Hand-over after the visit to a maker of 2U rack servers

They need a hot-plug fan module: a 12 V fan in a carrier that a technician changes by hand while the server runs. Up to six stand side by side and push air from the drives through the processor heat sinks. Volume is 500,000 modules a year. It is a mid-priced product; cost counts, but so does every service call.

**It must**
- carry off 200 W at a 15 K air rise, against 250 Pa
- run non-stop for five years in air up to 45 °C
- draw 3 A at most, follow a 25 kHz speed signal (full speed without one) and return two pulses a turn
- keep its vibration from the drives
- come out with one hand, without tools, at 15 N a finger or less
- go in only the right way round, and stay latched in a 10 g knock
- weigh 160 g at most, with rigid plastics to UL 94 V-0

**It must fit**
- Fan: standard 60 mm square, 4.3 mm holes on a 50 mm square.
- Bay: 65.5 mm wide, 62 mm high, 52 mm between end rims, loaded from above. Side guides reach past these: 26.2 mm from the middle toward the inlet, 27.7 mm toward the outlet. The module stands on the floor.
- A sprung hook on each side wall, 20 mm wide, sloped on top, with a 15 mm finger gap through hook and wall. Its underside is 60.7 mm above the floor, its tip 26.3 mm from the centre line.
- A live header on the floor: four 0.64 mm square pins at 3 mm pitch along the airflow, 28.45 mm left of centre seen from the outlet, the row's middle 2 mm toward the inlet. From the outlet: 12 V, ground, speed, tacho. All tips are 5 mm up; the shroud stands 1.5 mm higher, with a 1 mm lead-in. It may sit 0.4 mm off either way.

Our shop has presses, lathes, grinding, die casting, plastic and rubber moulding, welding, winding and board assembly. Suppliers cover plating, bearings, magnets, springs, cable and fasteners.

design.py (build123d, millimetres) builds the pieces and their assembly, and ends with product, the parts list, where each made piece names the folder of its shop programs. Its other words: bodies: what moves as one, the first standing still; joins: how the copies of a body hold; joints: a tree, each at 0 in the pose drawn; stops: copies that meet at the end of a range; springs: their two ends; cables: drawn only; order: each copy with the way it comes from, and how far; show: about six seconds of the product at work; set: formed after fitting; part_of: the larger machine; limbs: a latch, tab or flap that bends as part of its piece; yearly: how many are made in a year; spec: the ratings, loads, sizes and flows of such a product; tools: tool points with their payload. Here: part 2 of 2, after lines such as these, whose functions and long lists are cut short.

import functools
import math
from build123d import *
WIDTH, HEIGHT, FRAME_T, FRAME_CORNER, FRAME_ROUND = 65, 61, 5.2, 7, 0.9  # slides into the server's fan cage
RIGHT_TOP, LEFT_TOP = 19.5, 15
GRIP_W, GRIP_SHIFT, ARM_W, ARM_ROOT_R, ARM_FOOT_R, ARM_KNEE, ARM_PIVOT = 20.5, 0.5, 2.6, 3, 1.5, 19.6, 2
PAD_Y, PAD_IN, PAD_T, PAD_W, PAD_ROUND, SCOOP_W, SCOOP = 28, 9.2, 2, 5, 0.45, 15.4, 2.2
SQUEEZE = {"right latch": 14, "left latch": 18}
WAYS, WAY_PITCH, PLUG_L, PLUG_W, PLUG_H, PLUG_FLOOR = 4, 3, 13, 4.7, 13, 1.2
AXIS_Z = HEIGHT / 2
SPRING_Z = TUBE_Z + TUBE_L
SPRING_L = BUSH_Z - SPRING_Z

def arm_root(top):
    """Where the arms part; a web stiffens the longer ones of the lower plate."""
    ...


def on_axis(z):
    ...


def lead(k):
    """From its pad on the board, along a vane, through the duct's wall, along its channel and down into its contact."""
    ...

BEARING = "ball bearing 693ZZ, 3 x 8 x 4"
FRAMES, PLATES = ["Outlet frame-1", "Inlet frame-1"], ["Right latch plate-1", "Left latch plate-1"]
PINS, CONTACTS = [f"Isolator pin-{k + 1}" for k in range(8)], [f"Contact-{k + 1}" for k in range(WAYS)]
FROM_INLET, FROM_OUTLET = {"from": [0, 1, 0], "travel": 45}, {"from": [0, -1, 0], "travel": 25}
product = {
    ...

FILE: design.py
    "pieces": {
        "Fan housing": {"folder": "fan_housing", "material": "PBT-GF30 V0", "finish": "#1c1c1c plastic"},
        "Impeller": {"folder": "impeller", "material": "PBT-GF30 V0", "finish": "#1c1c1c plastic", "set": True},
        "Bearing tube": {"folder": "bearing_tube", "material": "brass C360", "finish": "brass"},
        "Yoke": {"folder": "yoke", "material": "steel DC01", "finish": "zinc steel"},
        "Rotor bush": {"folder": "rotor_bush", "material": "brass C260", "finish": "brass", "set": True},
        "Shaft": {"folder": "shaft", "material": "stainless steel 420", "finish": "stainless steel"},
        "Preload spring": {"folder": "preload_spring", "material": "stainless steel 304", "finish": "stainless steel"},
        "Driver board": {"folder": "driver_board", "material": "FR4", "finish": "green plastic"},
        "Label": {"folder": "label", "material": "PET", "finish": "white plastic"},
        "Outlet frame": {"folder": "outlet_frame", "material": "PC-ABS V0", "finish": "#22252a plastic"},
        "Inlet frame": {"folder": "inlet_frame", "material": "PC-ABS V0", "finish": "#22252a plastic"},
        "Isolator pin": {"folder": "isolator_pin", "material": "silicone", "finish": "#8a8d8c plastic"},
        "Right latch plate": {"folder": "right_latch_plate", "material": "PC V0", "finish": "#7d2a3c plastic"},
        "Left latch plate": {"folder": "left_latch_plate", "material": "PC V0", "finish": "#7d2a3c plastic"},
        "Plug housing": {"folder": "plug_housing", "material": "PA6 V0", "finish": "black plastic"},
        "Contact": {"folder": "contact", "material": "phosphor bronze", "finish": "gold", "set": True},
        # Four coils of 24 turns of 0.45 wire give 10 V of back voltage at 16000 rpm. There the blades, whose leading edges have a lead
        # of 70 mm, take in 18 m/s over 17 cm2, and their tips run at 47 m/s: the flow and pressure in the name are the whole fan's
        "Stator": {"bought": "wound stator 24 x 12, single phase, tapered air gap, 0.4 ohm, V0 insulator, for fan motor 12 V 29 W 16000 rpm 65 CFM 600 Pa",
                   "material": "steel and copper", "finish": "copper", "grams": 30},
        "Magnet": {"bought": "rubber ferrite ring magnet, four poles, Br 0.26 T, 28.2 x 25.1 x 17",
                   "material": "rubber ferrite", "finish": "dark grey paint", "grams": 8},
        "Bearing outer ring": {"bought": BEARING, "material": "bearing steel 100Cr6", "finish": "steel", "grams": 0.6},
        "Bearing inner ring": {"bought": BEARING, "material": "bearing steel 100Cr6", "finish": "steel", "grams": 0.2},
        "Clip": {"bought": "DIN6799 1.9"},
    },
    "bodies": {"carrier": FRAMES,
               "rotor": ["Impeller-1", "Yoke-1", "Rotor bush-1", "Magnet-1", "Shaft-1", "Preload spring-1", "Clip-1",
                         "Bearing inner ring-1", "Bearing inner ring-2"]},
    "joins": [
        ["Fan housing-1", "Bearing tube-1", "overmould"], ["Stator-1", "Bearing tube-1", "glue"], ["Driver board-1", "Stator-1", "solder"],
        ["Driver board-1", "Bearing tube-1", "glue"],
        ["Bearing outer ring-1", "Bearing tube-1", "glue"], ["Bearing outer ring-2", "Bearing tube-1", "glue"],
        ["Rotor bush-1", "Yoke-1", "stake"], ["Shaft-1", "Rotor bush-1", "press"], ["Yoke-1", "Impeller-1", "press"], ["Impeller-1", "Yoke-1", "stake"],
        ["Magnet-1", "Yoke-1", "press"], ["Clip-1", "Shaft-1", "snap"], ["Label-1", "Fan housing-1", "glue"],
        *[[pin, part, "snap"] for k, pin in enumerate(PINS) for part in (FRAMES[k // 4], "Fan housing-1")],
        *[[plate, frame, "snap"] for plate in PLATES for frame in FRAMES],
        ["Plug housing-1", "Left latch plate-1", "snap"], *[[contact, "Plug housing-1", "snap"] for contact in CONTACTS],
    ],
    "joints": [{"name": "spin", "type": "hinge", "on": "carrier", "moves": "rotor", "at": [0, 0, AXIS_Z], "axis": [0, 1, 0]}],
    # The arms bend along their length and the plate bends under them; there is no hinge
    "limbs": [{"name": latch, "of": plate, "box": [[-GRIP_W, arm_root(top) + 0.1, -PAD_IN - 1], [GRIP_W, HEIGHT / 2 + 1, 1]],
               "at": [x * (WIDTH / 2 - ARM_PIVOT), -GRIP_SHIFT, AXIS_Z + arm_root(top)], "axis": [0, -x, 0], "range": [0, SQUEEZE[latch]]}
              for latch, plate, top, x in zip(SQUEEZE, PLATES, (RIGHT_TOP, LEFT_TOP), (1, -1))],
    "stops": [{"joint": latch, "at": SQUEEZE[latch], "between": [latch, "Fan housing-1"]} for latch in SQUEEZE],
    "springs": [{"copy": "Preload spring-1", "from": ["rotor", on_axis(SPRING_Z).position],
                 "to": ["rotor", on_axis(SPRING_Z + SPRING_L).position]}],
    "cables": [lead(k) for k in range(WAYS)],
    # The leads are soldered to the board and crimped to the contacts first, and are laid into the housing with the stator
    "order": [
        {"put": ["Bearing tube-1"]}, {"put": ["Fan housing-1"], **FROM_OUTLET},  # in the mould
        {"group": "stator", "steps": [{"put": ["Stator-1"]}, {"put": ["Driver board-1"], **FROM_OUTLET}]},
        {"put": ["@stator"], **FROM_INLET},
        {"put": ["Bearing outer ring-1", "Bearing inner ring-1"], **FROM_OUTLET},
        {"put": ["Bearing outer ring-2", "Bearing inner ring-2"], **FROM_INLET},
        {"group": "rotor", "steps": [{"put": ["Yoke-1"]}, {"put": ["Rotor bush-1"], **FROM_OUTLET}, {"put": ["Shaft-1"], **FROM_INLET},
                                     {"put": ["Magnet-1"], **FROM_OUTLET, "travel": 35}, {"put": ["Impeller-1"], **FROM_INLET},
                                     {"put": ["Preload spring-1"], **FROM_OUTLET, "travel": 35}]},
        # The rotor is spun and trimmed with putty in both grooves to grade G6.3, 0.07 g mm in each, before it goes in
        {"put": ["@rotor"], **FROM_INLET},
        {"put": ["Clip-1"], "path": [[3.4, 0, 0], [0, -10, 0]]},
        {"put": ["Label-1"], **FROM_OUTLET},
        {"put": FRAMES[:1], **FROM_OUTLET}, {"put": PINS[:4], **FROM_OUTLET},
        {"put": FRAMES[1:], **FROM_INLET}, {"put": PINS[4:], **FROM_INLET},
        {"group": "plug", "steps": [{"put": ["Plug housing-1"]}, {"put": CONTACTS, "from": [0, 0, 1], "travel": 14},
                                    {"put": PLATES[1:], "from": [-1, 0, 0], "travel": 12}]},
        {"put": ["@plug"], "from": [-1, 0, 0], "travel": 20},
        {"put": PLATES[:1], "from": [1, 0, 0], "travel": 20},
    ],
    "show": [{"move": {"spin": 1800}, "seconds": 4, "steady": True},
             {"move": SQUEEZE, "seconds": 1},
             {"move": {"right latch": 0, "left latch": 0}, "seconds": 1}],
    "part_of": "rack server",
    "spec": {
        "volts": 12, "watts": 29.4, "grams": 135,
        "mates": [["Fan housing-1", "fan 60"]],
        "swap": {"pull": [0, 0, 1], "grip": PLATES[0], "release": "right latch", "tools": False},  # both pads are squeezed and gripped
        "air": {"in": [0, 1, 0], "watts": 200, "rise": 15},
        "amps": {contact: 2.45 for contact in CONTACTS[:2]},
    },
}
